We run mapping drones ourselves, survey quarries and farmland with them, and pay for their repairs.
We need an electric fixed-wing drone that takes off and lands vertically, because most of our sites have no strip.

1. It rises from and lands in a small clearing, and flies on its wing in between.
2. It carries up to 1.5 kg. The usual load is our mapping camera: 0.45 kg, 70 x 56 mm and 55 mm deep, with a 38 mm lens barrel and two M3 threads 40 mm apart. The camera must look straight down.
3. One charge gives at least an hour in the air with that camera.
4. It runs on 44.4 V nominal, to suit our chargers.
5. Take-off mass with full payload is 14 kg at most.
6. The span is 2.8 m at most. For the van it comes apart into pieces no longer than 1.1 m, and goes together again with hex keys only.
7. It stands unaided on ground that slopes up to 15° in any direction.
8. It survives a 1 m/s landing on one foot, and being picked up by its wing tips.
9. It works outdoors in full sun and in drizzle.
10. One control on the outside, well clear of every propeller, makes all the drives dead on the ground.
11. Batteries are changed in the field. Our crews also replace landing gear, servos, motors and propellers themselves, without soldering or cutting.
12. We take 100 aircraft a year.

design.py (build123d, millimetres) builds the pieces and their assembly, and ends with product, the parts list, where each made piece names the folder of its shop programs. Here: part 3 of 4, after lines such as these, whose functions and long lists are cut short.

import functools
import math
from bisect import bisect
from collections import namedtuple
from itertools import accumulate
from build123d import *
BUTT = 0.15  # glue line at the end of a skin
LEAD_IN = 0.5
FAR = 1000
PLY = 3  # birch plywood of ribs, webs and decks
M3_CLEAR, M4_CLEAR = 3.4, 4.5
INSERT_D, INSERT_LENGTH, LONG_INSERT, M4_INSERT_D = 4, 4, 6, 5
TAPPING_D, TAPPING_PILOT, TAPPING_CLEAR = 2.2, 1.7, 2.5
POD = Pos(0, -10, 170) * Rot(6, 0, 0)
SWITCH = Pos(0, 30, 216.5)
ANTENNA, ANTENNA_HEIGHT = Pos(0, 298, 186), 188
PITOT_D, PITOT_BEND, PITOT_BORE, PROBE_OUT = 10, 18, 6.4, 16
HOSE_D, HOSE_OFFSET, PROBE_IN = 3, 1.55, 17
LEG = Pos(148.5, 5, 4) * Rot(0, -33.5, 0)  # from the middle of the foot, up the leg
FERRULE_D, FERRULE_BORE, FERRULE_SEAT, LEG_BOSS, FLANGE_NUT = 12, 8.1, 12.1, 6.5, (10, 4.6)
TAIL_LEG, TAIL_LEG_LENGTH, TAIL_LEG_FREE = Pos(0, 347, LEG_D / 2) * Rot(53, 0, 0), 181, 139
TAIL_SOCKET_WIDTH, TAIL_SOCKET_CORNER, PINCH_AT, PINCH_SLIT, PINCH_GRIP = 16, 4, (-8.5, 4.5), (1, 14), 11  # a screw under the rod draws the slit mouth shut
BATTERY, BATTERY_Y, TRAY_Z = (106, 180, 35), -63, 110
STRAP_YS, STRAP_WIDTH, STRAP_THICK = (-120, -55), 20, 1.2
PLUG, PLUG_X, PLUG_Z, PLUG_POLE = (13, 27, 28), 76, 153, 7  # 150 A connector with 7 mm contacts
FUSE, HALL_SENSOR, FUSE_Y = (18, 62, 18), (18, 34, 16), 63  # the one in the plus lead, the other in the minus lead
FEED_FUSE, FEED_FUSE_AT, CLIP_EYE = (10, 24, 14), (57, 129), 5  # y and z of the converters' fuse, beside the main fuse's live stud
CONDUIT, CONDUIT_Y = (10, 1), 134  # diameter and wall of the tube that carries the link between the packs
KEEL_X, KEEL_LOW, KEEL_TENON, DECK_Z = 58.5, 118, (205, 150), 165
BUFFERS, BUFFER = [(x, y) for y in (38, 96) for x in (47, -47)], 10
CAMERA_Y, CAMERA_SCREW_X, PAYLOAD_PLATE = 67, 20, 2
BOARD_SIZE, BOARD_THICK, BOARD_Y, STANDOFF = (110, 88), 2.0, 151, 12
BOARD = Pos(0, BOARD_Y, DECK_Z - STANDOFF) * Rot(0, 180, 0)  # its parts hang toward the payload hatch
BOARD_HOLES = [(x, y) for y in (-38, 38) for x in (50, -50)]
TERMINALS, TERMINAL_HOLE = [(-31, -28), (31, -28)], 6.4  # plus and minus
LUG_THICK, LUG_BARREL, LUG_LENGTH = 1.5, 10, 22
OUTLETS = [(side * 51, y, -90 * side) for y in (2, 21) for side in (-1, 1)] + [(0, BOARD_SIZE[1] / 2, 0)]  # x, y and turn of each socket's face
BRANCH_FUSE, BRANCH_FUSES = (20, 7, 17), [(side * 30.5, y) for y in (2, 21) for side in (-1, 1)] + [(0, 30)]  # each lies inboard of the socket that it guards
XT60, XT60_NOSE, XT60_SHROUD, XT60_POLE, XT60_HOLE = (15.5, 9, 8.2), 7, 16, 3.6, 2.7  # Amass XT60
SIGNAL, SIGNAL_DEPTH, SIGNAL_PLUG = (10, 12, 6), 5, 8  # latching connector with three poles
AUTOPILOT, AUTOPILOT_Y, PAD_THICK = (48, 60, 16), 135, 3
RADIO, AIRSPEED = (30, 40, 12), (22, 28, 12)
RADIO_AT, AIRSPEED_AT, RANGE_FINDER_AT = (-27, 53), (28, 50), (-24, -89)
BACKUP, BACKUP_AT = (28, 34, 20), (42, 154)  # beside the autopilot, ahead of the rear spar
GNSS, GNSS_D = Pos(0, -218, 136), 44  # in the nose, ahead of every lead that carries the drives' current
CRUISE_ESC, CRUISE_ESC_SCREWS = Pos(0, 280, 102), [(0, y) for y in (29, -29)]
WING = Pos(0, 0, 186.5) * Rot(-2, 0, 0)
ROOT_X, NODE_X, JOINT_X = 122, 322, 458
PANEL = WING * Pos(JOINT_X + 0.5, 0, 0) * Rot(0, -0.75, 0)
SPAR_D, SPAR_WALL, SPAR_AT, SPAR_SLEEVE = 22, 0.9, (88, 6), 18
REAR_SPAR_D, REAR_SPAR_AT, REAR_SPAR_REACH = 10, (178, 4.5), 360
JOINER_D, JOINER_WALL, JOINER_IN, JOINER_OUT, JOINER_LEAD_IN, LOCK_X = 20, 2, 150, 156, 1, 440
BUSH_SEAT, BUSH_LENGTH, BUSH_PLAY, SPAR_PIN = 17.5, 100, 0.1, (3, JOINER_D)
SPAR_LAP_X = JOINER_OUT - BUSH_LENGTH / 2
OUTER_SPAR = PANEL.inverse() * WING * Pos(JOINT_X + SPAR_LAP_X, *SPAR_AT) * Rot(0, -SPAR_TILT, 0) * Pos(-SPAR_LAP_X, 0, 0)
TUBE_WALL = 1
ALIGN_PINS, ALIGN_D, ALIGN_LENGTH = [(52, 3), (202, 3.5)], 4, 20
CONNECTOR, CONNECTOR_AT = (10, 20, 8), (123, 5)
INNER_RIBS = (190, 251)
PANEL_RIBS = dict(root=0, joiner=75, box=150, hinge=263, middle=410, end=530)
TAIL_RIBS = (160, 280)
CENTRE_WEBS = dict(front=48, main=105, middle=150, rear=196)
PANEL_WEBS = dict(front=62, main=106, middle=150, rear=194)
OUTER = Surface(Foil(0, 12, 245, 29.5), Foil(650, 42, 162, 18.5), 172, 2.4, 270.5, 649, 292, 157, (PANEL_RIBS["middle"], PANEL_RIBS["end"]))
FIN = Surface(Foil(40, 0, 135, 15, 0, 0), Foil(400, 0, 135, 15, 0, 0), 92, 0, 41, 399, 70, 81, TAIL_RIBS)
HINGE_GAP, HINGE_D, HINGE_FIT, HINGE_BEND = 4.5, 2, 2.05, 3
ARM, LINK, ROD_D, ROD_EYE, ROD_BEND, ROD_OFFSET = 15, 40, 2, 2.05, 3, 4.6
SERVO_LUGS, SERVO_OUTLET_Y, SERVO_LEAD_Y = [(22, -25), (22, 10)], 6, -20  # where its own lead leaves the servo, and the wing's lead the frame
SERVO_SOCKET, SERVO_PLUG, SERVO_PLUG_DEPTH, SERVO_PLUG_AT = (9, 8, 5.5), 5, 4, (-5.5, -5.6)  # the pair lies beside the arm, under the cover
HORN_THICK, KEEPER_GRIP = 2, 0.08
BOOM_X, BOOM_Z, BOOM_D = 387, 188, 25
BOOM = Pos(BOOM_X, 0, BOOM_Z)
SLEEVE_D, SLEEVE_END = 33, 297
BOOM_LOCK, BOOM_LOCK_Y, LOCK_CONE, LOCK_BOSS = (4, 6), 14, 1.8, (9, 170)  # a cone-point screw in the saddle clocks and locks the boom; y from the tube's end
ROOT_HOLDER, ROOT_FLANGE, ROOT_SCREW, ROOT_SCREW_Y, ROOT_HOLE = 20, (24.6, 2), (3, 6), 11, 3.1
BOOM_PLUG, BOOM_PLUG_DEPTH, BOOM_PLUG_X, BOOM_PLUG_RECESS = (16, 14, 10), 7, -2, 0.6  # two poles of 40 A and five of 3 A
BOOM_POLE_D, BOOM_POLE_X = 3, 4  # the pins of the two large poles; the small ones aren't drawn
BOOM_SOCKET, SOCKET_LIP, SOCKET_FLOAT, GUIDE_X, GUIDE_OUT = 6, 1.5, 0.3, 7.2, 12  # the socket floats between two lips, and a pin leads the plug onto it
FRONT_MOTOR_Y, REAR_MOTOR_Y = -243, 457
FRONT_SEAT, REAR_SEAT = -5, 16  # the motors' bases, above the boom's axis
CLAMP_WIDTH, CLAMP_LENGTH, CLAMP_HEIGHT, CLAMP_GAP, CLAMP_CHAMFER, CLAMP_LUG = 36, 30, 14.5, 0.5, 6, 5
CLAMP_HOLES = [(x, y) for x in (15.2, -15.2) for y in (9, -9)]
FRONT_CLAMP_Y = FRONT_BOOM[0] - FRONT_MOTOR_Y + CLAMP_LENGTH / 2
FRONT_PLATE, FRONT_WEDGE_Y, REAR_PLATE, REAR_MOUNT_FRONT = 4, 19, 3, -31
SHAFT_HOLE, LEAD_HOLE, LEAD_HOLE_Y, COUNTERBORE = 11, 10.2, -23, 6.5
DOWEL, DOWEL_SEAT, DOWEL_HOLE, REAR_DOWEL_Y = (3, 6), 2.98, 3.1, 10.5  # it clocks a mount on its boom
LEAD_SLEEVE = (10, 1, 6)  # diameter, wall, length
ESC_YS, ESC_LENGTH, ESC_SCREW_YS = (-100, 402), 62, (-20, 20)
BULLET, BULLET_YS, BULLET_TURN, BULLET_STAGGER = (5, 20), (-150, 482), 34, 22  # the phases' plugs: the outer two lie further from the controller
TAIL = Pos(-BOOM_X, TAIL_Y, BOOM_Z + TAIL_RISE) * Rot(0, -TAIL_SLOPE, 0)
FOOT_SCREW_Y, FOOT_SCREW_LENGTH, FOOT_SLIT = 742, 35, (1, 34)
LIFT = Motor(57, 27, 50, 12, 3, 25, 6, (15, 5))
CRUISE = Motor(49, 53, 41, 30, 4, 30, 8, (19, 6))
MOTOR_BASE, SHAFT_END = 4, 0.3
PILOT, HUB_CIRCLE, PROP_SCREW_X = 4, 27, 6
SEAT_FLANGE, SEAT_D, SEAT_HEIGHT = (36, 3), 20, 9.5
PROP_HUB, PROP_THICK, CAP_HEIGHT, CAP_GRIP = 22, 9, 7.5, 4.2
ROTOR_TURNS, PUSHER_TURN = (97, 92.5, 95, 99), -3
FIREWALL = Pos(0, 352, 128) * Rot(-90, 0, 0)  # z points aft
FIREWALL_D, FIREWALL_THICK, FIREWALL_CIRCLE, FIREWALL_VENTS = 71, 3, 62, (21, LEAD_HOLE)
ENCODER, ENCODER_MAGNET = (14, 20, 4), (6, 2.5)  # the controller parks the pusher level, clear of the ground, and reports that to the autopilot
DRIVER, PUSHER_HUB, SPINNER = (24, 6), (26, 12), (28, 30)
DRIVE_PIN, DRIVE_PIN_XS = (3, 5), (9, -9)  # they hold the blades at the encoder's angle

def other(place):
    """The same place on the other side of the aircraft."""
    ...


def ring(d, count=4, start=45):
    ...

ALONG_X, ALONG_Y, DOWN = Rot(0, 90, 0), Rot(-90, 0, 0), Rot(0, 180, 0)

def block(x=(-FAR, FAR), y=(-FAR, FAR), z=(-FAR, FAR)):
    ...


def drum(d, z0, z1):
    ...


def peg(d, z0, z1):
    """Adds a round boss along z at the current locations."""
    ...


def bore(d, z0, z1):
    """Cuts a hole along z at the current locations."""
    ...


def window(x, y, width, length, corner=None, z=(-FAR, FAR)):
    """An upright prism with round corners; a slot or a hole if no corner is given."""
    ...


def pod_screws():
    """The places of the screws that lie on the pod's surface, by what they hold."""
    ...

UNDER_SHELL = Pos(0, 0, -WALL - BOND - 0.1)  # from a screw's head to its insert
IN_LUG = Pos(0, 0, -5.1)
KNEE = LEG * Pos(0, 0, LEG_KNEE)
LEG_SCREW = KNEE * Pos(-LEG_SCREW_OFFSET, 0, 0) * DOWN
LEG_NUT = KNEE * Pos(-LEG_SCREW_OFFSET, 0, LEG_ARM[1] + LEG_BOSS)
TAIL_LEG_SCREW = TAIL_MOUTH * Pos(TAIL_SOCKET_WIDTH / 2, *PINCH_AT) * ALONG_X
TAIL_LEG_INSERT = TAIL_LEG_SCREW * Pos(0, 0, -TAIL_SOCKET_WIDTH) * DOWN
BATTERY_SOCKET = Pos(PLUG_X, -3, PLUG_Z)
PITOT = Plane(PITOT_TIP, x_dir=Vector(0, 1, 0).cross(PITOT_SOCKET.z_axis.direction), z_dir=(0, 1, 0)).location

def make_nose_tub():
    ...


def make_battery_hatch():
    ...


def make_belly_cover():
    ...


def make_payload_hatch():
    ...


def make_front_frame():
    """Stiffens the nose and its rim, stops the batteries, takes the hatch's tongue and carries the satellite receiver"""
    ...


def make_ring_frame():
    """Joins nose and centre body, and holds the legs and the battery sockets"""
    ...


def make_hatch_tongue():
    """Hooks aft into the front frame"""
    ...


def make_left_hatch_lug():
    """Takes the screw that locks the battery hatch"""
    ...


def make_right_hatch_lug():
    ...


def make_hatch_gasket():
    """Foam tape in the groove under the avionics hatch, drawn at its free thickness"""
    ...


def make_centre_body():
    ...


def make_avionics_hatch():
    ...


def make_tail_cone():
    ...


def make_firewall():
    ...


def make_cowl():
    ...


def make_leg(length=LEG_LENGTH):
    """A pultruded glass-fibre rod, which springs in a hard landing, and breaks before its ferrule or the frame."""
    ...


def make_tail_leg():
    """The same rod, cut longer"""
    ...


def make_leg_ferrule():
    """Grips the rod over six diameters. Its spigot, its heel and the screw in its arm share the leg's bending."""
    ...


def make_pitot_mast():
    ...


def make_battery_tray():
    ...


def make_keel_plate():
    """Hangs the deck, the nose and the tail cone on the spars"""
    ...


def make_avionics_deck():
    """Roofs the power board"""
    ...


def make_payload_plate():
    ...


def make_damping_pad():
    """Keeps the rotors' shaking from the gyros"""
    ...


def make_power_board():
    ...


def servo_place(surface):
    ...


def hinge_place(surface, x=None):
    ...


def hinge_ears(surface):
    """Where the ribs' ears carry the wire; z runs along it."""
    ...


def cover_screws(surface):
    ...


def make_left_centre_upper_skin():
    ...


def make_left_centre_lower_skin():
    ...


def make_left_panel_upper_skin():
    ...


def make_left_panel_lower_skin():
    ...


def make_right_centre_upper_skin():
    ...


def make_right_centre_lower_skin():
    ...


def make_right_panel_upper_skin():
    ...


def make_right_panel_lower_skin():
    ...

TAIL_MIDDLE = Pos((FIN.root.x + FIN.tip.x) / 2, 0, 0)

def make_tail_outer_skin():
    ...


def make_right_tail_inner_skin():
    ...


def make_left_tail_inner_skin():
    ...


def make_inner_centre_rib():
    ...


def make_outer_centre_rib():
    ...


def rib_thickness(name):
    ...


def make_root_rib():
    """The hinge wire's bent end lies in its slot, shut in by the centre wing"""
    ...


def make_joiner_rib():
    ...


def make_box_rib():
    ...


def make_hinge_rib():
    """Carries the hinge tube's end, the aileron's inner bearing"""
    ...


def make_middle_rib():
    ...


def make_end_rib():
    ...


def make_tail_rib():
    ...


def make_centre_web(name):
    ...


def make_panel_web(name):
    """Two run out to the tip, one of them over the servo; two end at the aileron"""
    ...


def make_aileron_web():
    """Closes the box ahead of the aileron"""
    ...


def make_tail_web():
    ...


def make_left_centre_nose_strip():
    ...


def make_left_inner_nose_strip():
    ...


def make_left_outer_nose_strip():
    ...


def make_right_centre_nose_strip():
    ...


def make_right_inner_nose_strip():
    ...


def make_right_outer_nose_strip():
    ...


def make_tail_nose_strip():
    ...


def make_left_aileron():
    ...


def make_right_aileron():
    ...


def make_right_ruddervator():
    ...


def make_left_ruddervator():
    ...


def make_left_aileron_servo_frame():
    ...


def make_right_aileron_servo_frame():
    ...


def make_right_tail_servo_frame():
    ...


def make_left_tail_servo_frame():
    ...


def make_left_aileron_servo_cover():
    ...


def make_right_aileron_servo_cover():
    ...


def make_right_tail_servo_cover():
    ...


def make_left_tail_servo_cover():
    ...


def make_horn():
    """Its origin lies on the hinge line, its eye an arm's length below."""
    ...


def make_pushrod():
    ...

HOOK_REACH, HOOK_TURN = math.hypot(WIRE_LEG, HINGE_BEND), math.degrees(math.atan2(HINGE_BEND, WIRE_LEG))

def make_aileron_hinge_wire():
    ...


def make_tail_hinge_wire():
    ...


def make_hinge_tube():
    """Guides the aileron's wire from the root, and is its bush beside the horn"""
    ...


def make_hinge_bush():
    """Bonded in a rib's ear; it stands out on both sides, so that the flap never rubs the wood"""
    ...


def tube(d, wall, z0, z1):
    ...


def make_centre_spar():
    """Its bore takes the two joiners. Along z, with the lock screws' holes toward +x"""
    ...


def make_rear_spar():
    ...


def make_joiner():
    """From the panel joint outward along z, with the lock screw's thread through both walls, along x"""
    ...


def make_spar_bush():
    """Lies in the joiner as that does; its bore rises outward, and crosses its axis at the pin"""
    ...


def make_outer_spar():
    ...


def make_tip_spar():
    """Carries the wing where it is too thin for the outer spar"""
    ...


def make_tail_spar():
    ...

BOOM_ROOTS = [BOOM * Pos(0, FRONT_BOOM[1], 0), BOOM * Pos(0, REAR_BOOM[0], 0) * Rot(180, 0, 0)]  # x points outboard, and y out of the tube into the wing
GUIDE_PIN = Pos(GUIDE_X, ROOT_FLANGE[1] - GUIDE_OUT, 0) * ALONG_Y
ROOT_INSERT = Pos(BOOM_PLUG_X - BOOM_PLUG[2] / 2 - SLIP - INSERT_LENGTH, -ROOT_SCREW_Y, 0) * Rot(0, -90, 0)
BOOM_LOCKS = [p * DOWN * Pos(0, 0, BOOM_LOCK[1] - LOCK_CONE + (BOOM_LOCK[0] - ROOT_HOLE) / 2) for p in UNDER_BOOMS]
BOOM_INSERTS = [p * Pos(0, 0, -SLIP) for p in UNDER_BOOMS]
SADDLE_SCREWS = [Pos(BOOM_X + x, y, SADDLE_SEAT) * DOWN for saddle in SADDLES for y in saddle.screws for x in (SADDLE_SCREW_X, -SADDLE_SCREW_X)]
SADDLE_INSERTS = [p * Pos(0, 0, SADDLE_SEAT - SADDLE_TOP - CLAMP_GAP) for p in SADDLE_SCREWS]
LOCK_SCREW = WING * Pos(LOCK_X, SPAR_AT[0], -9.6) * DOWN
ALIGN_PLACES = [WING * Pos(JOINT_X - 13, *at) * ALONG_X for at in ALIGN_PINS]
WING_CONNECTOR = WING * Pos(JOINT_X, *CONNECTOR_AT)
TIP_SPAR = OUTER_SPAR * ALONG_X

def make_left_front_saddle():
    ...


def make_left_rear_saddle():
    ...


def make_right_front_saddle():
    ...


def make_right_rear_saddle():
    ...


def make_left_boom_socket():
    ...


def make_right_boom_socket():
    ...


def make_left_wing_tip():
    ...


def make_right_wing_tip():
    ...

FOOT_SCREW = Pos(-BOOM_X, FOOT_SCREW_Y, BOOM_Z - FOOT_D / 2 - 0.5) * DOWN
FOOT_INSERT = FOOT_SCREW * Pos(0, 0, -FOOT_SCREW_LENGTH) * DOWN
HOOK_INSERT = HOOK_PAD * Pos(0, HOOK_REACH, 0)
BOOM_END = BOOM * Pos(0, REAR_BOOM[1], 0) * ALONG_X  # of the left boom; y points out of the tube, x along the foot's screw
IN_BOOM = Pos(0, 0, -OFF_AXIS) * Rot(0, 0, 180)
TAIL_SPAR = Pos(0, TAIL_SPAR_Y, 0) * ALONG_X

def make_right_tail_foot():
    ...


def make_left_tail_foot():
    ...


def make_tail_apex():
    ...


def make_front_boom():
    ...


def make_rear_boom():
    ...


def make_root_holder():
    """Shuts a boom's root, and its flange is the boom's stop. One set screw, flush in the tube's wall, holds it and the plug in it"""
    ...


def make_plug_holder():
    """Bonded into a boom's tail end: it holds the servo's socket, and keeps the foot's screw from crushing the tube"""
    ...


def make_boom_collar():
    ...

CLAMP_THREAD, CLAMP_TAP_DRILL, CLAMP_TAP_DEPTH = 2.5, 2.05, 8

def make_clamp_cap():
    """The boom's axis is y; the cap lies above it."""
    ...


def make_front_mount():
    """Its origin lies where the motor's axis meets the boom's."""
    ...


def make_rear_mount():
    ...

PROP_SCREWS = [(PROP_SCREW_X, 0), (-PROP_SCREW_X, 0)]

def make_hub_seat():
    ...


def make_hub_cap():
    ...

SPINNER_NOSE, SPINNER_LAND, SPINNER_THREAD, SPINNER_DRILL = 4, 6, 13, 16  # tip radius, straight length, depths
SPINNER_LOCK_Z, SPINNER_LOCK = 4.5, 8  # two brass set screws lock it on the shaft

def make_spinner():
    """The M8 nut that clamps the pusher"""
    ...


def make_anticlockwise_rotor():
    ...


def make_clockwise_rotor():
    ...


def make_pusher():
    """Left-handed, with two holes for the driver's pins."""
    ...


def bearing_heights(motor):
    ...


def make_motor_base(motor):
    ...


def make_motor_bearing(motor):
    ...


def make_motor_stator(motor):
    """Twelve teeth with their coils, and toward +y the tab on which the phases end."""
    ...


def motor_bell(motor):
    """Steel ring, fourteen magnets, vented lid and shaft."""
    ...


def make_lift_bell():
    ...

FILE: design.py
PUSHER_SEAT = CRUISE.height + DRIVER[1]
CRUISE_SHAFT_END = PUSHER_SEAT + PUSHER_HUB[1] + 11


def make_cruise_bell():
    """With a driver, two drive pins and an M8 shaft for the pusher"""
    with BuildPart() as bell:
        add(motor_bell(CRUISE))
        peg(DRIVER[0], CRUISE.height, PUSHER_SEAT)
        with Locations(*[(x, 0) for x in DRIVE_PIN_XS]):
            peg(DRIVE_PIN[0], PUSHER_SEAT, PUSHER_SEAT + DRIVE_PIN[1])
        peg(CRUISE.shaft, PUSHER_SEAT, CRUISE_SHAFT_END)
        chamfer(bell.edges().sort_by(Axis.Z)[-1], LEAD_IN)
    return bell.part


# ---------------------------------------------------------------- bought units


def make_case(width, length, height, corner=3):
    """A cased module that stands on z = 0."""
    with BuildPart() as case:
        with BuildSketch():
            RectangleRounded(width, length, corner)
        extrude(amount=height)
        chamfer(case.edges().group_by(Axis.Z)[-1], 0.8)
    return case.part


def make_autopilot():
    with BuildPart() as pilot:
        add(make_case(*AUTOPILOT))
        with Locations((0, 0, AUTOPILOT[2])):
            with GridLocations(14, 44, 3, 2):
                Box(10, 4, 5, mode=Mode.SUBTRACT)  # spare sockets
            Box(24, 24, 3)  # the gyros' chamber
    return pilot.part


def make_camera():
    """Hangs from z = 0, and looks down."""
    with BuildPart() as camera:
        add(DOWN * make_case(70, 56, 34, 6))
        peg(44, -48, -30)
        peg(38, -55, -48)
        bore(28, -55, -53.5)
        with Locations((CAMERA_SCREW_X, 0), (-CAMERA_SCREW_X, 0)):
            bore(3, -6, 0)
    return camera.part


def make_range_finder():
    with BuildPart() as finder:
        add(DOWN * make_case(22, 28, 10))
        with Locations((0, 6), (0, -6)):
            bore(9, -10, -9)
    return finder.part


def make_gnss():
    with BuildPart() as puck:
        peg(GNSS_D, 0, 14)
        fillet(puck.edges().sort_by(Axis.Z)[-1], 5)
    return puck.part


def make_strap():
    width, height = BATTERY[0], PLY + 2 * BATTERY[2]
    with BuildPart() as strap:
        with BuildSketch(Plane.XZ):
            with Locations((0, height / 2)):
                RectangleRounded(width + 2 * STRAP_THICK, height + 2 * STRAP_THICK, STRAP_THICK)
                Rectangle(width, height, mode=Mode.SUBTRACT)
        extrude(amount=STRAP_WIDTH / 2, both=True)
    return strap.part


def make_battery():
    with BuildPart() as pack:
        with BuildSketch(Plane.XZ):
            RectangleRounded(BATTERY[0], BATTERY[2], 4, align=(Align.CENTER, Align.MIN))
        extrude(amount=BATTERY[1] / 2, both=True)
    return pack.part


def make_socket(width, length, height, depth):
    """A connector's socket: its mouth lies at y = 0 and looks toward -y."""
    with BuildPart() as socket:
        add(block((-width / 2, width / 2), (0, length), (-height / 2, height / 2)))
        fillet(socket.edges().filter_by(Axis.Y), 1.2)
        add(block((-width / 2 + 1.3, width / 2 - 1.3), (0, depth), (-height / 2 + 1.3, height / 2 - 1.3)), mode=Mode.SUBTRACT)
    return socket.part


def make_plug(width, length, height, depth):
    with BuildPart() as plug:
        add(block((-width / 2, width / 2), (-length, 0), (-height / 2, height / 2)))
        add(block((-width / 2 + 1.35, width / 2 - 1.35), (0, depth - 0.2), (-height / 2 + 1.35, height / 2 - 1.35)))
        fillet(plug.edges().filter_by(Axis.Y), 1.2)
    return plug.part


def make_power_socket():
    """XT60, female: its nose enters the plug's shroud."""
    return make_plug(*XT60, XT60_NOSE)


def make_power_plug():
    return make_socket(XT60[0], XT60_SHROUD, XT60[2], XT60_NOSE)


BOOM_POLES = [Pos(x, 0, 0) * ALONG_Y for x in (BOOM_POLE_X, -BOOM_POLE_X)]


def make_boom_plug():
    """With a recess in its side for the screw that holds it."""
    with BuildPart() as plug:
        add(make_socket(*BOOM_PLUG, BOOM_PLUG_DEPTH))
        with Locations((0, ROOT_SCREW_Y, BOOM_PLUG[2] / 2)):
            bore(M3_CLEAR, -BOOM_PLUG_RECESS, 0)
        with Locations(*BOOM_POLES):
            peg(BOOM_POLE_D, 1, BOOM_PLUG_DEPTH)
    return plug.part


def make_boom_socket():
    """The live half: its contacts lie sunk in its nose."""
    with BuildPart() as socket:
        add(make_plug(BOOM_PLUG[0], BOOM_SOCKET, BOOM_PLUG[2], SOCKET_LIP + ROOT_FLANGE[1] + BOOM_PLUG_DEPTH))
        chamfer(socket.faces().sort_by(Axis.Y)[-1].edges(), 0.8)
        with Locations(*BOOM_POLES):
            bore(BOOM_POLE_D, SOCKET_LIP + ROOT_FLANGE[1], FAR)
    return socket.part


def make_bullet_pair():
    """Plug and socket of one phase, mated and sleeved, along z."""
    d, length = BULLET
    with BuildPart() as pair:
        peg(d, -length / 2, length / 2)
        chamfer(pair.edges().filter_by(GeomType.CIRCLE), 0.8)
        add(tube(d, 0.4, -0.3, 0.3), mode=Mode.SUBTRACT)  # where they part
    return pair.part


def make_lead_clip():
    """Sticks on z = 0; the lead runs along y."""
    with BuildPart() as clip:
        add([block((-5, 5), (-5, 5), (0, 1)), block((-2.2, 2.2), (-3, 3), (0, CLIP_EYE + 2))])
        with Locations(Pos(0, 0, CLIP_EYE) * ALONG_Y):
            bore(2, -5, 5)
        add(block((-0.5, 0.5), z=(CLIP_EYE, FAR)), mode=Mode.SUBTRACT)
    return clip.part


def make_cable_lug():
    """Its palm lies on z = 0, and its barrel points along x."""
    with BuildPart() as lug:
        with BuildSketch():
            with Locations((3, 0)):
                SlotCenterToCenter(6, 11)
            Circle(2.65, mode=Mode.SUBTRACT)
        extrude(amount=LUG_THICK)
        with Locations(Pos(0, 0, LUG_BARREL / 2) * ALONG_X):
            peg(LUG_BARREL - 0.4, 9, LUG_LENGTH)
    return lug.part


TERMINAL_NUT = (-1.5, 3)


def make_terminal_nut():
    """Its shank is soldered into the board."""
    with BuildPart() as nut:
        peg(8.7, 0, TERMINAL_NUT[1])
        peg(TERMINAL_HOLE - 0.1, TERMINAL_NUT[0], 0)
        bore(5, *TERMINAL_NUT)
    return nut.part


ESC_SEAT = TUBE_WALL - BOOM_D / 2


def make_lift_controller():
    """Along y; its heat sink has the round of the boom's bore, and two screws draw it onto the wall."""
    with BuildPart() as esc:
        add(ALONG_Y * drum(BOOM_D - 2 * TUBE_WALL, -ESC_LENGTH / 2, ESC_LENGTH / 2) & block((-9, 9), z=(-FAR, -0.5)))
        with Locations(*[Pos(x, 0, -0.5) * ALONG_Y for x in (-3.2, 3.2)]):
            peg(6, -ESC_LENGTH / 2 + 2, -ESC_LENGTH / 2 + 20)  # capacitors
        with Locations(*[(0, y) for y in ESC_SCREW_YS]):
            bore(3, ESC_SEAT - 1, ESC_SEAT + 6.5)
    return esc.part


def make_cruise_controller():
    with BuildPart() as esc:
        add(make_case(34, 68, 16))
        with GridLocations(4.2, 1, 5, 1):
            Box(1.6, 40, 7)
        with Locations(*CRUISE_ESC_SCREWS):
            bore(3, 0, 5)
    return esc.part


def make_servo_case():
    """Lies flat: its output turns about x, and its arm swings in the plane x = 0."""
    with BuildPart() as case:
        add(block((4, 39), (-22.5, 7.5), (-5, 5)))
        fillet(case.edges().filter_by(Axis.X), 1)
        with BuildSketch(Plane.XY.offset(-0.75)):
            SlotArc(Edge.make_line(*SERVO_LUGS), 5.2)
            with Locations(*SERVO_LUGS):
                Circle(TAPPING_CLEAR / 2, mode=Mode.SUBTRACT)
        extrude(amount=1.5)
        with Locations(ALONG_X):
            bore(5.05, 4, 9)
    return case.part


def make_servo_arm():
    with BuildPart() as arm:
        with BuildSketch(Plane.YZ):
            Circle(3.6)
            with Locations((0, -ARM / 2)):
                SlotCenterToCenter(ARM, 5, rotation=90)
            with Locations((0, -ARM)):
                Circle(ROD_EYE / 2, mode=Mode.SUBTRACT)
        extrude(amount=HORN_THICK / 2, both=True)
        with Locations(ALONG_X):
            peg(7.2, 0, 3.8)
            peg(5, 0, 8.8)
    return arm.part


def make_rod_keeper():
    """A push-on washer whose four sprung teeth bite into the wire"""
    with BuildPart() as keeper:
        add([tube(5, (5 - ROD_D + KEEPER_GRIP) / 2, 0, 0.3), tube(5, 0.3, 0, 1)])
        with PolarLocations(0, 2, angular_range=180):
            Box(3.8, 0.4, 1, mode=Mode.SUBTRACT)
    return keeper.part


def make_antenna():
    h = ANTENNA_HEIGHT
    with BuildPart() as antenna:
        with BuildSketch(Plane.XZ):
            Polygon((0, -14), (4, -14), (4, 0), (6.5, 0), (6.5, 60), (5.5, 120), (3, h - 30), (2.8, h - 22), (3.6, h - 10), (3.6, h - 2), (2, h), (0, h), align=None)
        revolve(axis=Axis.Z)
    return antenna.part


def make_switch_body():
    with BuildPart() as body:
        peg(14, 0, 2.5)
        peg(12, -18, 0)
        bore(9.1, -3, 3)
    return body.part


def make_switch_button():
    with BuildPart() as button:
        peg(9, -3, 6)
        fillet(button.edges().sort_by(Axis.Z)[-1], 2)
    return button.part


def make_pitot_probe():
    """Pitot-static, with a spigot for each hose; the jacket from the static holes to their spigot is left out"""
    with BuildPart() as probe:
        peg(4, -PROBE_OUT, 0)
        chamfer(probe.edges().sort_by(Axis.Z)[0], 0.8)
        peg(PITOT_BORE - 0.1, 0, PROBE_IN - 5)
        with Locations((HOSE_OFFSET, 0), (-HOSE_OFFSET, 0)):
            peg(2.4, 0, PROBE_IN)
            bore(1.6, PROBE_IN - 7, PROBE_IN)
        bore(1.6, -PROBE_OUT, 6)
        add(window(HOSE_OFFSET / 2, 0, HOSE_OFFSET + 1.8, 1.8, None, (4, 8)), mode=Mode.SUBTRACT)
        with Locations((HOSE_OFFSET, 0)):
            bore(1.6, 6, PROBE_IN)
        with PolarLocations(0, 4), Locations(Pos(0, 0, -PROBE_OUT / 2) * ALONG_X):
            bore(0.8, 1.4, 3)
    return probe.part


def make_spacer(across, length, sides=None):
    """A standoff or rubber buffer with an M3 thread in each end."""
    with BuildPart() as spacer:
        with BuildSketch():
            RegularPolygon(across / 2, sides, major_radius=False) if sides else Circle(across / 2)
        extrude(amount=length)
        bore(3, 0, min(length * 0.45, 8))
        bore(3, length - min(length * 0.45, 8), length)
    return spacer.part


def make_nut(d, across, height):
    with BuildPart() as nut:
        with BuildSketch():
            RegularPolygon(across / 2, 6, major_radius=False)
            Circle(d / 2, mode=Mode.SUBTRACT)
        extrude(amount=height)
    return nut.part


def make_flange_nut():
    with BuildPart() as nut:
        add([make_nut(4, 7, FLANGE_NUT[1]), tube(FLANGE_NUT[0], (FLANGE_NUT[0] - 4) / 2, 0, 1)])
    return nut.part


def make_pin(d, length):
    with BuildPart() as pin:
        peg(d, 0, length)
        chamfer(pin.edges().filter_by(GeomType.CIRCLE), d / 10)
    return pin.part


@functools.cache
def make_screw(kind, d, length):
    heads = {
        "ISO4762": [(d / 2, 0), *{2.5: [(2.25, 0), (2.25, 2.5)], 3: [(2.75, 0), (2.75, 3)], 4: [(3.5, 0), (3.5, 4)]}.get(d, [])],
        "ISO7380": [(r * d / 3, z * d / 3) for r, z in ((1.5, 0), (2.85, 0), (2.85, 0.3), (2.3, 1.1), (1.3, 1.65))],
        "ISO4026": [(d / 2, 0)],
        "ISO4027": [(d / 2, 0)],
        "ISO10642": [(1.5, -1.86), (3.36, 0)],
        "TAPPING": [(1.1, 0), (2.1, 0), (2.1, 1.1), (1.4, 1.8)],
    }[kind]
    top, (taper, point) = heads[-1][1], {"TAPPING": (0.9, 1.7), "ISO4027": (LOCK_CONE, LOCK_CONE)}.get(kind, (0.3, 0.3))
    with BuildPart() as screw:
        with BuildSketch(Plane.XZ):
            Polygon((0, -length), (d / 2 - taper, -length), (d / 2, point - length), *heads, (0, top), align=None)
        revolve(axis=Axis.Z)
        with BuildSketch(Plane.XY.offset(top)):
            RegularPolygon(d * {"ISO4762": 0.41, "ISO4026": 0.25, "ISO4027": 0.25}.get(kind, 0.33), 6, major_radius=False)
        extrude(amount=-0.35 * d, mode=Mode.SUBTRACT)
    return screw.part


# ---------------------------------------------------------------- where the copies stand; left before right


def sides(*places, turn=Pos()):
    """Each place and its twin; turn brings a piece that isn't mirrored into the twin's attitude."""
    return [p for place in places for p in (place, other(place) * turn)[:: 1 if place.position.X >= 0 else -1]]


def at_surfaces(places, turn=Pos()):
    """The places that go with each control surface: both ailerons, then both ruddervators."""
    return [p for frame, surface in SURFACES for group in zip(*[sides(frame * q, turn=turn) for q in places(surface)]) for p in group]


def spread(places, spots, z=0, turn=Pos()):
    return [place * Pos(x, y, z) * turn for place in places for x, y in spots]


def xyz(vector):
    return [round(v, 5) for v in vector]


def lead(d, colour, *corners, radius=None):
    """A cable along straight runs, with bends between them: of a little over three diameters, if no radius is given."""
    corners, radius = [Vector(c) for c in corners], radius or 3.3 * d
    ways = [(b - a).normalized() for a, b in zip(corners, corners[1:])]
    stations = [(corners[0], ways[0])]
    for corner, before, after in zip(corners[1:], ways, ways[1:]):
        half = math.radians(before.get_angle(after)) / 2
        reach = max(radius * math.tan(half), 1.5)
        middle = corner + (after - before).normalized() * reach * math.tan(half / 2)
        stations += [(corner - before * reach, before), (middle, (before + after).normalized()), (corner + after * reach, after)]
    stations.append((corners[-1], ways[-1]))
    stations = [s for s, last in zip(stations, [None, *stations]) if not last or (s[0] - last[0]).length > 0.8]
    return {"d": d, "finish": f"{colour} rubber", "through": [["frame", xyz(point), xyz(way)] for point, way in stations]}


def leads(d, colour, *corners, twin=None, radius=None):
    """A cable and its twin on the other side, which may be of another colour."""
    return [lead(d, core, *[(side * x, y, z) for x, y, z in corners], radius=radius) for side, core in ((1, colour), (-1, twin or colour))]


def waves(start, end, swing, count):
    """The corners of a lead's slack, to either side of the line from start to end."""
    start, end = Vector(start), Vector(end)
    return [tuple(start + (end - start) * ((k + 0.5) / count) + Vector(swing) * (-1) ** k) for k in range(count)]


def named(name, *numbers):
    return [f"{name}-{n}" for n in numbers or (1,)]


def put(copies, way, travel):
    return {"put": copies, "from": xyz(Vector(way).normalized()), "travel": travel}


def put_along(name, places, travel, numbers=None, way=1):
    """Screws, inserts and pins, each along its own axis."""
    return [put(named(name, n), places[n - 1].z_axis.direction * way, travel) for n in numbers or range(1, len(places) + 1)]


def aside(name, first, steps, way=None, travel=None, path=None):
    """A group that is built on its first copies and then brought in."""
    return [{"group": name, "steps": [{"put": first}, *steps]}, {"put": [f"@{name}"], "path": [xyz(move) for move in path]} if path else put([f"@{name}"], way, travel)]


def run(k, count):
    """The numbers of the k-th set of count copies."""
    return range(count * (k - 1) + 1, count * k + 1)


def made(name, material, finish, folder=None, **more):
    return {name: {"folder": folder or name.lower().replace(" ", "_"), "material": material, "finish": finish, **more}}


def thread(d, start, end, male=False):
    return {"male": male, "d": d, "pitch": {2.5: 0.45, 3: 0.5, 4: 0.7, 5: 0.8, 8: 1.25, 12: 1}[d], "from": list(start), "to": list(end)}


def tapped(d, spots, z0, z1):
    return [thread(d, (x, y, z0), (x, y, z1)) for x, y in spots]


def unit(name, finish, grams, threads=()):
    return {"bought": name, "finish": finish, "grams": grams, **({"threads": list(threads)} if threads else {})}


SURFACES = ((PANEL, OUTER), (TAIL, FIN))
HALF_TURN = Rot(0, 0, 180)

if __name__ == "__main__":
    screws = pod_screws()
    shell_screws = [*screws["cover"], *screws["payload"], *screws["top"], *screws["shoulder"]]
    shell_inserts = [p * UNDER_SHELL for p in shell_screws]
    hatch_inserts = [p * IN_LUG for p in screws["hatch"]]
    deck_top, deck_under, plate_top = Pos(0, 0, DECK_Z + PLY), Pos(0, 0, DECK_Z), Pos(0, 0, DECK_Z - BUFFER)
    plate_under = plate_top * Pos(0, 0, -PAYLOAD_PLATE)
    posts = [(x, BOARD_Y + y) for x, y in BOARD_HOLES]
    deck_screws = spread([deck_top], BUFFERS + posts)
    plate_screws = spread([plate_under], BUFFERS, turn=DOWN)
    camera_screws = spread([plate_top], [(CAMERA_SCREW_X, CAMERA_Y), (-CAMERA_SCREW_X, CAMERA_Y)])
    board_screws = spread([BOARD], BOARD_HOLES, BOARD_THICK)
    lugs = [BOARD * Pos(x, y, BOARD_THICK) * Rot(0, 0, 180 * (x < 0)) for x, y in TERMINALS]
    terminal_screws, terminal_nuts = spread([BOARD], TERMINALS, BOARD_THICK + LUG_THICK), spread([BOARD], TERMINALS, turn=DOWN)
    outlets = [BOARD * Pos(x, y, BOARD_THICK + XT60[2] / 2) * Rot(0, 0, turn) for x, y, turn in OUTLETS]
    controller_screws = spread([CRUISE_ESC], CRUISE_ESC_SCREWS, -2.5, DOWN)
    battery_plugs = sides(BATTERY_SOCKET * Pos(0, -8, 0))
    keel_face, thin_z = KEEL_X + PLY, DECK_Z - STANDOFF - BOARD_THICK - 11.5
    clips = [Pos(keel_face, 78, FEED_FUSE_AT[1]) * ALONG_X, other(Pos(keel_face, 94, thin_z) * ALONG_X)]

    centre_spar, rear_spar = (WING * Pos(0, *at) * ALONG_X for at in (SPAR_AT, REAR_SPAR_AT))
    panels, tails = sides(PANEL), sides(TAIL)
    panel_rib_at = lambda name: sides(PANEL * Pos(PANEL_RIBS[name] + rib_thickness(name) / 2, 0, 0))
    web_at = lambda frame, y: sides(frame * Pos(0, y, 0), turn=HALF_TURN)
    outer_spars, tail_spars = sides(PANEL * OUTER_SPAR * ALONG_X), sides(TAIL * TAIL_SPAR)
    joiners = sides(WING * Pos(JOINT_X, *SPAR_AT) * ALONG_X, turn=HALF_TURN)
    wing_plugs = sides(WING_CONNECTOR * Rot(0, 0, 90))
    spar_bushes, align_pins = [p * Pos(0, 0, SPAR_LAP_X) for p in joiners], sides(*ALIGN_PLACES)
    spar_pins = [p * ALONG_Y * Pos(0, 0, -SPAR_PIN[1] / 2) for p in spar_bushes]

    servos, hinges = at_surfaces(lambda s: [servo_place(s)]), at_surfaces(lambda s: [hinge_place(s)])
    aileron_wires = sides(PANEL * hinge_place(OUTER, 0), turn=DOWN)
    tail_wires = [p * Rot(-HOOK_TURN, 0, 0) for p in sides(TAIL * hinge_place(FIN, 0), turn=DOWN)]
    hook_screws = sides(HOOK_INSERT * Pos(0, 0, HINGE_D))
    lug_screws = at_surfaces(lambda s: spread([servo_place(s)], SERVO_LUGS, -0.75, DOWN))
    servo_cover_screws, hinge_bushes = at_surfaces(cover_screws), at_surfaces(hinge_ears)
    servo_plugs = at_surfaces(lambda s: [servo_place(s) * Pos(*SERVO_PLUG_AT) * HALF_TURN * ALONG_X])
    keepers = at_surfaces(lambda s: [p * Pos(HORN_THICK / 2 + 0.2, 0, -ARM) * ALONG_X for p in (servo_place(s), hinge_place(s))])

    front_mounts, rear_mounts = sides(BOOM * Pos(0, FRONT_MOTOR_Y, 0)), sides(BOOM * Pos(0, REAR_MOTOR_Y, 0))
    caps = [*[p * Pos(0, FRONT_CLAMP_Y, 0) for p in front_mounts], *[p * DOWN for p in rear_mounts]]
    clamp_screws = spread(caps, CLAMP_HOLES, CLAMP_LUG)
    dowels = [*[p * Pos(0, 0, -CLAMP_HEIGHT) for p in caps[:2]], *[p * Pos(0, REAR_DOWEL_Y, REAR_SEAT) * DOWN for p in rear_mounts]]
    motors = [*[p * Pos(0, 0, FRONT_SEAT) for p in front_mounts], *[p * Pos(0, 0, REAR_SEAT) for p in rear_mounts]]
    front_motor_screws = spread(motors[:2], ring(LIFT.circle), -FRONT_PLATE, DOWN)
    rear_motor_screws = spread(motors[2:], ring(LIFT.circle), -REAR_PLATE, DOWN)
    bells = [p * Rot(0, 0, turn) for p, turn in zip(motors, ROTOR_TURNS)]
    seats = [p * Pos(0, 0, LIFT.height) for p in bells]
    rotors = [p * Pos(0, 0, SEAT_HEIGHT) for p in seats]
    hub_caps = [p * Pos(0, 0, PROP_THICK) for p in rotors]
    seat_screws, rotor_screws = spread(seats, ring(HUB_CIRCLE), SEAT_FLANGE[1]), spread(hub_caps, PROP_SCREWS, CAP_GRIP)
    cruise = FIREWALL * Pos(0, 0, FIREWALL_THICK)
    spinner = cruise * Pos(0, 0, PUSHER_SEAT + PUSHER_HUB[1])
    spinner_screws = [spinner * Pos(0, 0, SPINNER_LOCK_Z) * Rot(turn, 0, 0) * Pos(0, 0, CRUISE.shaft / 2 + SPINNER_LOCK) for turn in (90, -90)]
    cruise_screws = spread([FIREWALL], ring(CRUISE.circle), turn=DOWN)
    cowl_screws, cowl_inserts = spread([cruise], ring(FIREWALL_CIRCLE), 3), spread([FIREWALL], ring(FIREWALL_CIRCLE))

    boom_ends, boom_roots, boom_locks, boom_inserts = sides(BOOM_END), sides(*BOOM_ROOTS, turn=DOWN), sides(*BOOM_LOCKS), sides(*BOOM_INSERTS)
    boom_plugs = [p * Pos(BOOM_PLUG_X, 0, 0) * HALF_TURN * ALONG_X for p in boom_roots]
    boom_sockets = [p * Pos(0, -ROOT_FLANGE[1] - SOCKET_LIP, 0) for p in boom_plugs]
    guide_pins, root_inserts = ([p * place for p in boom_roots] for place in (GUIDE_PIN, ROOT_INSERT))
    root_screws = [p * Pos(0, ROOT_SCREW_Y, BOOM_PLUG[2] / 2 - BOOM_PLUG_RECESS + ROOT_SCREW[1]) for p in boom_plugs]

    signals = [end * IN_BOOM for end in boom_ends]
    on_floor = [[Rot(0, k * BULLET_TURN, 0) * Pos(0, y + math.copysign(k * BULLET_STAGGER, y), ESC_SEAT + BULLET[0] / 2) for k in (1, 0, -1)] for y in BULLET_YS]
    bullets = [Pos(side * BOOM_X, 0, BOOM_Z) * p * ALONG_Y for three in on_floor for side in (1, -1) for p in three]
    saddle_screws, saddle_inserts = ([*places, *map(other, places)] for places in (SADDLE_SCREWS, SADDLE_INSERTS))
    lift_controllers = sides(*[BOOM * Pos(0, y, 0) for y in ESC_YS])
    lift_controller_screws = spread(lift_controllers, [(0, y) for y in ESC_SCREW_YS], -BOOM_D / 2, DOWN)
    lead_sleeves = [*[p * Pos(0, LEAD_HOLE_Y, REAR_SEAT) for p in rear_mounts], cruise * Pos(0, FIREWALL_VENTS[0], 0)]

    short_screw, insert = make_screw("ISO7380", 3, 6), tube(INSERT_D, 0.5, -INSERT_LENGTH, 0)
    long_insert, hub_seat, hub_cap = tube(INSERT_D, 0.5, -LONG_INSERT, 0), make_hub_seat(), make_hub_cap()
    copies = lambda piece, places: [place * piece for place in places]

    assembly = Compound(children=[
        Pos() * make_centre_body(),  # Centre body-1
        Pos() * make_avionics_hatch(),  # Avionics hatch-1
        Pos() * make_hatch_gasket(),  # Hatch gasket-1
        Pos() * make_tail_cone(),  # Tail cone-1
        Pos() * make_ring_frame(),  # Ring frame-1
        Pos() * make_front_frame(),  # Front frame-1
        POD * make_nose_tub(),  # Nose tub-1
        POD * make_battery_hatch(),  # Battery hatch-1
        POD * make_belly_cover(),  # Belly cover-1
        POD * make_payload_hatch(),  # Payload hatch-1
        Pos() * make_hatch_tongue(),  # Hatch tongue-1
        Pos() * make_left_hatch_lug(),  # Left hatch lug-1
        Pos() * make_right_hatch_lug(),  # Right hatch lug-1
        *copies(short_screw, shell_screws),  # Shell screw
        *copies(insert, shell_inserts),  # Shell insert
        *copies(make_screw("ISO7380", 3, 10), screws["hatch"]),  # Hatch screw
        *copies(insert, hatch_inserts),  # Hatch insert
        *copies(make_leg(), sides(LEG)),  # Leg
        *copies(make_leg_ferrule(), sides(KNEE, turn=HALF_TURN)),  # Leg ferrule
        *copies(make_screw("ISO7380", 4, 20), sides(LEG_SCREW)),  # Leg screw
        *copies(make_flange_nut(), sides(LEG_NUT)),  # Leg nut
        TAIL_LEG * make_tail_leg(),  # Tail leg-1
        TAIL_LEG_SCREW * make_screw("ISO7380", 3, TAIL_SOCKET_WIDTH),  # Tail leg screw-1
        TAIL_LEG_INSERT * insert,  # Tail leg insert-1
        Pos() * make_pitot_mast(),  # Pitot mast-1
        PITOT * make_pitot_probe(),  # Pitot probe-1
        ANTENNA * make_antenna(),  # Antenna-1
        ANTENNA * Pos(0, 0, -12) * make_nut(8, 13, 4),  # Antenna nut-1
        SWITCH * make_switch_body(),  # Arming switch-1
        SWITCH * make_switch_button(),  # Arming button-1
        SWITCH * Pos(0, 0, -11) * make_nut(12, 18, 6),  # Switch nut-1
        Pos(0, 0, TRAY_Z) * make_battery_tray(),  # Battery tray-1
        *copies(make_battery(), [Pos(0, BATTERY_Y, TRAY_Z + PLY + k * BATTERY[2]) for k in (0, 1)]),  # Battery
        *copies(make_strap(), [Pos(0, y, TRAY_Z) for y in STRAP_YS]),  # Battery strap
        *copies(make_socket(*PLUG, 10), battery_plugs),  # Battery socket
        *copies(make_plug(*PLUG, 10), battery_plugs),  # Battery plug
        Pos(*RANGE_FINDER_AT, TRAY_Z) * make_range_finder(),  # Range finder-1
        *copies(make_keel_plate(), sides(Pos(KEEL_X + PLY / 2, 0, 0))),  # Keel plate
        Pos(keel_face + FUSE[0] / 2, FUSE_Y, PLUG_Z - PLUG_POLE + FUSE[2] / 2) * DOWN * make_case(*FUSE),  # Main fuse-1
        Pos(keel_face + FEED_FUSE[0] / 2, *FEED_FUSE_AT) * DOWN * Pos(0, 0, -FEED_FUSE[2] / 2) * make_case(*FEED_FUSE),  # Feed fuse-1
        Pos(-keel_face - HALL_SENSOR[0] / 2, FUSE_Y, PLUG_Z - PLUG_POLE + HALL_SENSOR[2] / 2) * DOWN * make_case(*HALL_SENSOR),  # Current sensor-1
        *copies(make_lead_clip(), clips),  # Lead clip
        Pos(0, CONDUIT_Y, PLUG_Z + PLUG_POLE) * ALONG_X * tube(*CONDUIT, -keel_face, keel_face),  # Link conduit-1
        deck_under * make_avionics_deck(),  # Avionics deck-1
        *copies(make_spacer(10, BUFFER), spread([plate_top], BUFFERS)),  # Rubber buffer
        *copies(make_spacer(5.5, STANDOFF, 6), spread([deck_under], posts, -STANDOFF)),  # Standoff
        *copies(short_screw, deck_screws),  # Deck screw
        plate_under * make_payload_plate(),  # Payload plate-1
        *copies(short_screw, plate_screws),  # Plate screw
        plate_under * Pos(0, CAMERA_Y, 0) * make_camera(),  # Camera-1
        *copies(short_screw, camera_screws),  # Camera screw
        BOARD * make_power_board(),  # Power board-1
        *copies(short_screw, board_screws),  # Board screw
        *copies(make_terminal_nut(), terminal_nuts),  # Terminal nut
        *copies(make_cable_lug(), lugs),  # Cable lug
        *copies(make_screw("ISO7380", 5, 6), terminal_screws),  # Terminal screw
        *copies(make_power_socket(), outlets),  # Board socket
        *copies(make_power_plug(), outlets),  # Board plug
        *copies(make_case(*BRANCH_FUSE, 1.5), spread([BOARD], BRANCH_FUSES, BOARD_THICK)),  # Branch fuse
        deck_top * Pos(0, AUTOPILOT_Y, 0) * make_damping_pad(),  # Damping pad-1
        deck_top * Pos(0, AUTOPILOT_Y, PAD_THICK) * make_autopilot(),  # Autopilot-1
        deck_top * Pos(*RADIO_AT) * make_case(*RADIO),  # Radio-1
        deck_top * Pos(*AIRSPEED_AT) * make_case(*AIRSPEED),  # Airspeed sensor-1
        deck_top * Pos(*BACKUP_AT) * make_case(*BACKUP),  # Backup supply-1
        GNSS * make_gnss(),  # Satellite receiver-1
        CRUISE_ESC * make_cruise_controller(),  # Cruise controller-1
        *copies(short_screw, controller_screws),  # Controller screw
        FIREWALL * make_firewall(),  # Firewall-1
        cruise * make_cowl(),  # Cowl-1
        *copies(make_screw("ISO7380", 3, 10), cowl_screws),  # Cowl screw
        *copies(insert, cowl_inserts),  # Cowl insert
        cruise * make_motor_base(CRUISE),  # Cruise motor base-1
        cruise * make_motor_stator(CRUISE),  # Cruise motor stator-1
        *copies(make_motor_bearing(CRUISE), [cruise * Pos(0, 0, z) for z in bearing_heights(CRUISE)]),  # Cruise motor bearing
        cruise * Rot(0, 0, PUSHER_TURN) * make_cruise_bell(),  # Cruise motor bell-1
        *copies(make_screw("ISO4762", 4, 8), cruise_screws),  # Cruise motor screw
        FIREWALL * DOWN * make_case(*ENCODER),  # Pusher encoder-1
        cruise * Pos(0, 0, SHAFT_END) * DOWN * make_pin(*ENCODER_MAGNET),  # Encoder magnet-1
        spinner * Rot(0, 0, PUSHER_TURN) * DOWN * make_pusher(),  # Pusher-1
        spinner * make_spinner(),  # Spinner-1
        *copies(make_screw("ISO4026", 3, SPINNER_LOCK), spinner_screws),  # Spinner screw
        centre_spar * make_centre_spar(),  # Centre spar-1
        rear_spar * make_rear_spar(),  # Rear spar-1
        *copies(make_inner_centre_rib(), sides(WING * Pos(INNER_RIBS[0] + PLY / 2, 0, 0))),  # Inner centre rib
        *copies(make_outer_centre_rib(), sides(WING * Pos(INNER_RIBS[1] + PLY / 2, 0, 0))),  # Outer centre rib
        *copies(make_centre_web("front"), web_at(WING, CENTRE_WEBS["front"])),  # Front centre web
        *copies(make_centre_web("main"), web_at(WING, CENTRE_WEBS["main"])),  # Main centre web
        *copies(make_centre_web("middle"), web_at(WING, CENTRE_WEBS["middle"])),  # Middle centre web
        *copies(make_centre_web("rear"), web_at(WING, CENTRE_WEBS["rear"])),  # Rear centre web
        WING * make_left_centre_nose_strip(),  # Left centre nose strip-1
        WING * make_right_centre_nose_strip(),  # Right centre nose strip-1
        WING * make_left_centre_upper_skin(),  # Left centre upper skin-1
        WING * make_left_centre_lower_skin(),  # Left centre lower skin-1
        WING * make_right_centre_upper_skin(),  # Right centre upper skin-1
        WING * make_right_centre_lower_skin(),  # Right centre lower skin-1
        Pos() * make_left_boom_socket(),  # Left boom socket-1
        Pos() * make_right_boom_socket(),  # Right boom socket-1
        Pos() * make_left_front_saddle(),  # Left front saddle-1
        Pos() * make_right_front_saddle(),  # Right front saddle-1
        Pos() * make_left_rear_saddle(),  # Left rear saddle-1
        Pos() * make_right_rear_saddle(),  # Right rear saddle-1
        *copies(make_screw("ISO7380", 3, 10), saddle_screws),  # Saddle screw
        *copies(long_insert, saddle_inserts),  # Saddle insert
        *copies(make_socket(CONNECTOR[1], CONNECTOR[0], CONNECTOR[2], 5), wing_plugs),  # Wing socket
        *copies(make_plug(CONNECTOR[1], CONNECTOR[0], CONNECTOR[2], 5), wing_plugs),  # Wing plug
        *copies(make_joiner(), joiners),  # Joiner
        *copies(make_pin(ALIGN_D, ALIGN_LENGTH), align_pins),  # Alignment pin
        *copies(make_screw("ISO10642", 3, 25), sides(LOCK_SCREW)),  # Lock screw
        *copies(make_spar_bush(), spar_bushes),  # Spar bush
        *copies(make_outer_spar(), outer_spars),  # Outer spar
        *copies(make_pin(*SPAR_PIN), spar_pins),  # Spar pin
        *copies(make_tip_spar(), sides(PANEL * TIP_SPAR)),  # Tip spar
        *copies(make_root_rib(), panel_rib_at("root")),  # Root rib
        *copies(make_joiner_rib(), panel_rib_at("joiner")),  # Joiner rib
        *copies(make_box_rib(), panel_rib_at("box")),  # Box rib
        *copies(make_hinge_rib(), panel_rib_at("hinge")),  # Hinge rib
        *copies(make_middle_rib(), panel_rib_at("middle")),  # Middle rib
        *copies(make_end_rib(), panel_rib_at("end")),  # End rib
        *copies(make_panel_web("front"), web_at(PANEL, PANEL_WEBS["front"])),  # Front panel web
        *copies(make_panel_web("main"), web_at(PANEL, PANEL_WEBS["main"])),  # Main panel web
        *copies(make_panel_web("middle"), web_at(PANEL, PANEL_WEBS["middle"])),  # Middle panel web
        *copies(make_panel_web("rear"), web_at(PANEL, PANEL_WEBS["rear"])),  # Rear panel web
        *copies(make_aileron_web(), web_at(PANEL, OUTER.web_y + PLY / 2)),  # Aileron web
        panels[0] * make_left_inner_nose_strip(),  # Left inner nose strip-1
        panels[1] * make_right_inner_nose_strip(),  # Right inner nose strip-1
        panels[0] * make_left_outer_nose_strip(),  # Left outer nose strip-1
        panels[1] * make_right_outer_nose_strip(),  # Right outer nose strip-1
        panels[0] * make_left_panel_upper_skin(),  # Left panel upper skin-1
        panels[0] * make_left_panel_lower_skin(),  # Left panel lower skin-1
        panels[1] * make_right_panel_upper_skin(),  # Right panel upper skin-1
        panels[1] * make_right_panel_lower_skin(),  # Right panel lower skin-1
        panels[0] * make_left_wing_tip(),  # Left wing tip-1
        panels[1] * make_right_wing_tip(),  # Right wing tip-1
        panels[0] * make_left_aileron(),  # Left aileron-1
        panels[1] * make_right_aileron(),  # Right aileron-1
        panels[0] * make_left_aileron_servo_frame(),  # Left aileron servo frame-1
        panels[1] * make_right_aileron_servo_frame(),  # Right aileron servo frame-1
        panels[0] * make_left_aileron_servo_cover(),  # Left aileron servo cover-1
        panels[1] * make_right_aileron_servo_cover(),  # Right aileron servo cover-1
        Pos() * make_tail_apex(),  # Tail apex-1
        Pos() * make_left_tail_foot(),  # Left tail foot-1
        Pos() * make_right_tail_foot(),  # Right tail foot-1
        *copies(make_screw("ISO7380", 3, FOOT_SCREW_LENGTH), sides(FOOT_SCREW)),  # Foot screw
        *copies(insert, sides(FOOT_INSERT)),  # Foot insert
        *copies(make_tail_spar(), tail_spars),  # Tail spar
        *copies(make_tail_rib(), sides(*[TAIL * Pos(x + PLY / 2, 0, 0) for x in TAIL_RIBS])),  # Tail rib
        *copies(make_tail_web(), web_at(TAIL, FIN.web_y + PLY / 2)),  # Tail web
        *copies(make_tail_nose_strip(), sides(TAIL, turn=DOWN)),  # Tail nose strip
        *copies(make_tail_outer_skin(), sides(TAIL * TAIL_MIDDLE)),  # Tail outer skin
        tails[0] * make_left_tail_inner_skin(),  # Left tail inner skin-1
        tails[1] * make_right_tail_inner_skin(),  # Right tail inner skin-1
        tails[0] * make_left_ruddervator(),  # Left ruddervator-1
        tails[1] * make_right_ruddervator(),  # Right ruddervator-1
        tails[0] * make_left_tail_servo_frame(),  # Left tail servo frame-1
        tails[1] * make_right_tail_servo_frame(),  # Right tail servo frame-1
        tails[0] * make_left_tail_servo_cover(),  # Left tail servo cover-1
        tails[1] * make_right_tail_servo_cover(),  # Right tail servo cover-1
        *copies(make_hinge_tube(), sides(PANEL * hinge_place(OUTER, 0) * ALONG_X)),  # Hinge tube
        *copies(make_hinge_bush(), hinge_bushes),  # Hinge bush
        *copies(make_aileron_hinge_wire(), aileron_wires),  # Aileron hinge wire
        *copies(make_tail_hinge_wire(), tail_wires),  # Tail hinge wire
        *copies(short_screw, hook_screws),  # Hook screw
        *copies(insert, sides(HOOK_INSERT)),  # Hook insert
        *copies(make_horn(), hinges[:2]),  # Aileron horn
        *copies(make_horn(), hinges[2:]),  # Tail horn
        *copies(make_servo_case(), at_surfaces(lambda s: [servo_place(s)], DOWN)),  # Servo
        *copies(make_servo_arm(), at_surfaces(lambda s: [servo_place(s)], HALF_TURN)),  # Servo arm
        *copies(make_socket(*SERVO_SOCKET, SERVO_PLUG_DEPTH), servo_plugs),  # Servo socket
        *copies(make_plug(SERVO_SOCKET[0], SERVO_PLUG, SERVO_SOCKET[2], SERVO_PLUG_DEPTH), servo_plugs),  # Servo plug
        *copies(make_screw("TAPPING", TAPPING_D, 6.5), lug_screws),  # Servo screw
        *copies(make_screw("TAPPING", TAPPING_D, 6.5), servo_cover_screws),  # Servo cover screw
        *copies(make_pushrod(), at_surfaces(lambda s: [servo_place(s) * Pos(0, LINK / 2, -ARM)], HALF_TURN)),  # Pushrod
        *copies(make_rod_keeper(), keepers),  # Rod keeper
        *copies(make_front_boom(), sides(BOOM)),  # Front boom
        *copies(make_rear_boom(), sides(BOOM)),  # Rear boom
        *copies(make_boom_collar(), sides(BOOM * Pos(0, SLEEVE_END + BUTT, 0) * ALONG_Y)),  # Boom collar
        *copies(make_screw("ISO4027", *BOOM_LOCK), boom_locks),  # Boom screw
        *copies(tube(M4_INSERT_D, 0.5, -INSERT_LENGTH, 0), boom_inserts),  # Boom insert
        *copies(make_root_holder(), boom_roots),  # Root holder
        *copies(insert, root_inserts),  # Root insert
        *copies(make_screw("ISO4026", *ROOT_SCREW), root_screws),  # Root screw
        *copies(make_pin(ALIGN_D, ALIGN_LENGTH), guide_pins),  # Guide pin
        *copies(make_boom_plug(), boom_plugs),  # Boom connector plug
        *copies(make_boom_socket(), boom_sockets),  # Boom connector socket
        *copies(make_plug_holder(), boom_ends),  # Plug holder
        *copies(make_plug(SIGNAL[0], SIGNAL_PLUG, SIGNAL[2], SIGNAL_DEPTH), signals),  # Signal plug
        *copies(make_socket(*SIGNAL, SIGNAL_DEPTH), signals),  # Signal socket
        *copies(tube(*LEAD_SLEEVE[:2], -LEAD_SLEEVE[2], 0), lead_sleeves),  # Lead sleeve
        *copies(make_lift_controller(), lift_controllers),  # Lift controller
        *copies(short_screw, lift_controller_screws),  # Lift controller screw
        *copies(make_bullet_pair(), bullets),  # Phase plug
        *copies(make_front_mount(), front_mounts),  # Front mount
        *copies(make_rear_mount(), rear_mounts),  # Rear mount
        *copies(make_pin(*DOWEL), dowels),  # Mount dowel
        *copies(make_clamp_cap(), caps),  # Clamp cap
        *copies(make_screw("ISO4762", CLAMP_THREAD, 12), clamp_screws),  # Clamp screw
        *copies(make_motor_base(LIFT), motors),  # Lift motor base
        *copies(make_motor_stator(LIFT), [*motors[:2], *[p * HALF_TURN for p in motors[2:]]]),  # Lift motor stator
        *copies(make_motor_bearing(LIFT), [p * Pos(0, 0, z) for p in motors for z in bearing_heights(LIFT)]),  # Lift motor bearing
        *copies(make_lift_bell(), bells),  # Lift motor bell
        *copies(make_screw("ISO7380", 3, 8), front_motor_screws),  # Front motor screw
        *copies(short_screw, rear_motor_screws),  # Rear motor screw
        *copies(hub_seat, seats[::3]),  # Black hub seat
        *copies(hub_seat, seats[1:3]),  # Red hub seat
        *copies(short_screw, seat_screws),  # Seat screw
        *copies(make_clockwise_rotor(), rotors[::3]),  # Clockwise rotor
        *copies(make_anticlockwise_rotor(), rotors[1:3]),  # Anticlockwise rotor
        *copies(hub_cap, hub_caps[::3]),  # Black hub cap
        *copies(hub_cap, hub_caps[1:3]),  # Red hub cap
        *copies(make_screw("ISO4762", 3, 20), rotor_screws),  # Rotor screw
    ])

    # ------------------------------------------------------------ pieces
    WHITE, BLACK, RED, CARBON = "#ececf2 paint", "black anodised", "red anodised", "#26262a plastic"
    ALLOY, SPAR_ALLOY = "aluminium 6061-T6", "aluminium 7075-T6"
    SIDES = {1: "Left", 2: "Right"}
    handed = lambda *names: [f"{side} {name}" for name in names for side in SIDES.values()]
    CENTRE_WEB_NAMES, PANEL_WEB_NAMES = [f"{name.capitalize()} centre web" for name in CENTRE_WEBS], [f"{name.capitalize()} panel web" for name in PANEL_WEBS]
    LIFT_MOTOR = "brushless outrunner motor 5015, 260 KV, 52 V 28 A"

    CRUISE_MOTOR = "brushless outrunner motor 4130, 230 KV, 52 V 40 A"
    SERVO = "wing servo 30 x 10 x 35, metal gears, 7.4 V, 0.9 N m"
    ARMING = "lit latching arming switch M12, two poles, 60 V"
    seat_threads = tapped(3, PROP_SCREWS, SEAT_HEIGHT, 0)
    lock_threads = [thread(3, *[(0, way * d / 2, SPINNER_LOCK_Z) for d in (SPINNER[0], CRUISE.shaft)]) for way in (1, -1)]
    spacer_threads = lambda length, depth: [thread(3, (0, 0, 0), (0, 0, depth)), thread(3, (0, 0, length), (0, 0, length - depth))]

    pieces = {}
    for names, material, finish in (
        (["Nose tub", "Battery hatch", "Payload hatch", "Tail outer skin"], "ASA", WHITE),
        (handed("centre upper skin", "centre lower skin", "panel upper skin", "panel lower skin", "tail inner skin"), "ASA", WHITE),
        (["Centre body", "Avionics hatch", "Belly cover", "Ring frame", "Tail cone", "Cowl", "Tail apex"], "PA12", WHITE),
        (handed("boom socket", "front saddle", "rear saddle", "wing tip", "aileron", "ruddervator", "tail foot", "aileron servo cover", "tail servo cover"), "PA12", WHITE),
        (["Front frame", "Hatch tongue", "Root holder", "Plug holder", *handed("hatch lug", "aileron servo frame", "tail servo frame")], "PA12", "white plastic"),
        (["Tail nose strip", *handed("centre nose strip", "inner nose strip", "outer nose strip")], "PA12", "white plastic"),
        (["Leg ferrule"], SPAR_ALLOY, BLACK),
        (["Pitot mast"], "PA12", "#d01824 paint"),
        (["Battery tray", "Keel plate", "Avionics deck", "Aileron web", "Tail web", *CENTRE_WEB_NAMES, *PANEL_WEB_NAMES], "plywood", "plywood"),
        ([f"{name} rib" for name in ("Inner centre", "Outer centre", "Root", "Joiner", "Box", "Hinge", "Middle", "End", "Tail")], "plywood", "plywood"),
        (["Centre spar", "Rear spar", "Outer spar", "Tip spar", "Tail spar"], SPAR_ALLOY, "aluminium"),
        (["Firewall", "Payload plate", "Spar bush"], ALLOY, "aluminium"),
        (["Hinge tube", "Hinge bush"], "brass C260", "brass"),
        (["Front boom", "Rear boom", "Boom collar", "Clamp cap"], ALLOY, BLACK),
        (["Pushrod", "Aileron hinge wire", "Tail hinge wire"], "stainless steel 304", "stainless steel"),
        (["Damping pad"], "foam", "dark grey foam"),
        (["Power board"], "FR4", "green plastic"),
    ):
        for name in names:
            pieces |= made(name, material, finish)
    pieces |= made("Joiner", SPAR_ALLOY, "aluminium", threads=[thread(3, (JOINER_D / 2, 0, LOCK_X - JOINT_X), (-JOINER_D / 2, 0, LOCK_X - JOINT_X))])
    pieces |= made("Front mount", ALLOY, BLACK, threads=tapped(CLAMP_THREAD, [(x, FRONT_CLAMP_Y + y) for x, y in CLAMP_HOLES], -CLAMP_GAP, -CLAMP_GAP - CLAMP_TAP_DEPTH))
    pieces |= made("Rear mount", ALLOY, BLACK, threads=tapped(CLAMP_THREAD, CLAMP_HOLES, CLAMP_GAP, CLAMP_GAP + CLAMP_TAP_DEPTH))
    pieces |= made("Spinner", ALLOY, BLACK, threads=tapped(CRUISE.shaft, [(0, 0)], 0, SPINNER_THREAD) + lock_threads)
    pieces |= made("Aileron horn", ALLOY, "aluminium", "horn") | made("Tail horn", ALLOY, RED, "horn")
    for colour, finish in (("Black", BLACK), ("Red", RED)):
        pieces |= made(f"{colour} hub seat", ALLOY, finish, "hub_seat", threads=seat_threads) | made(f"{colour} hub cap", ALLOY, finish, "hub_cap")
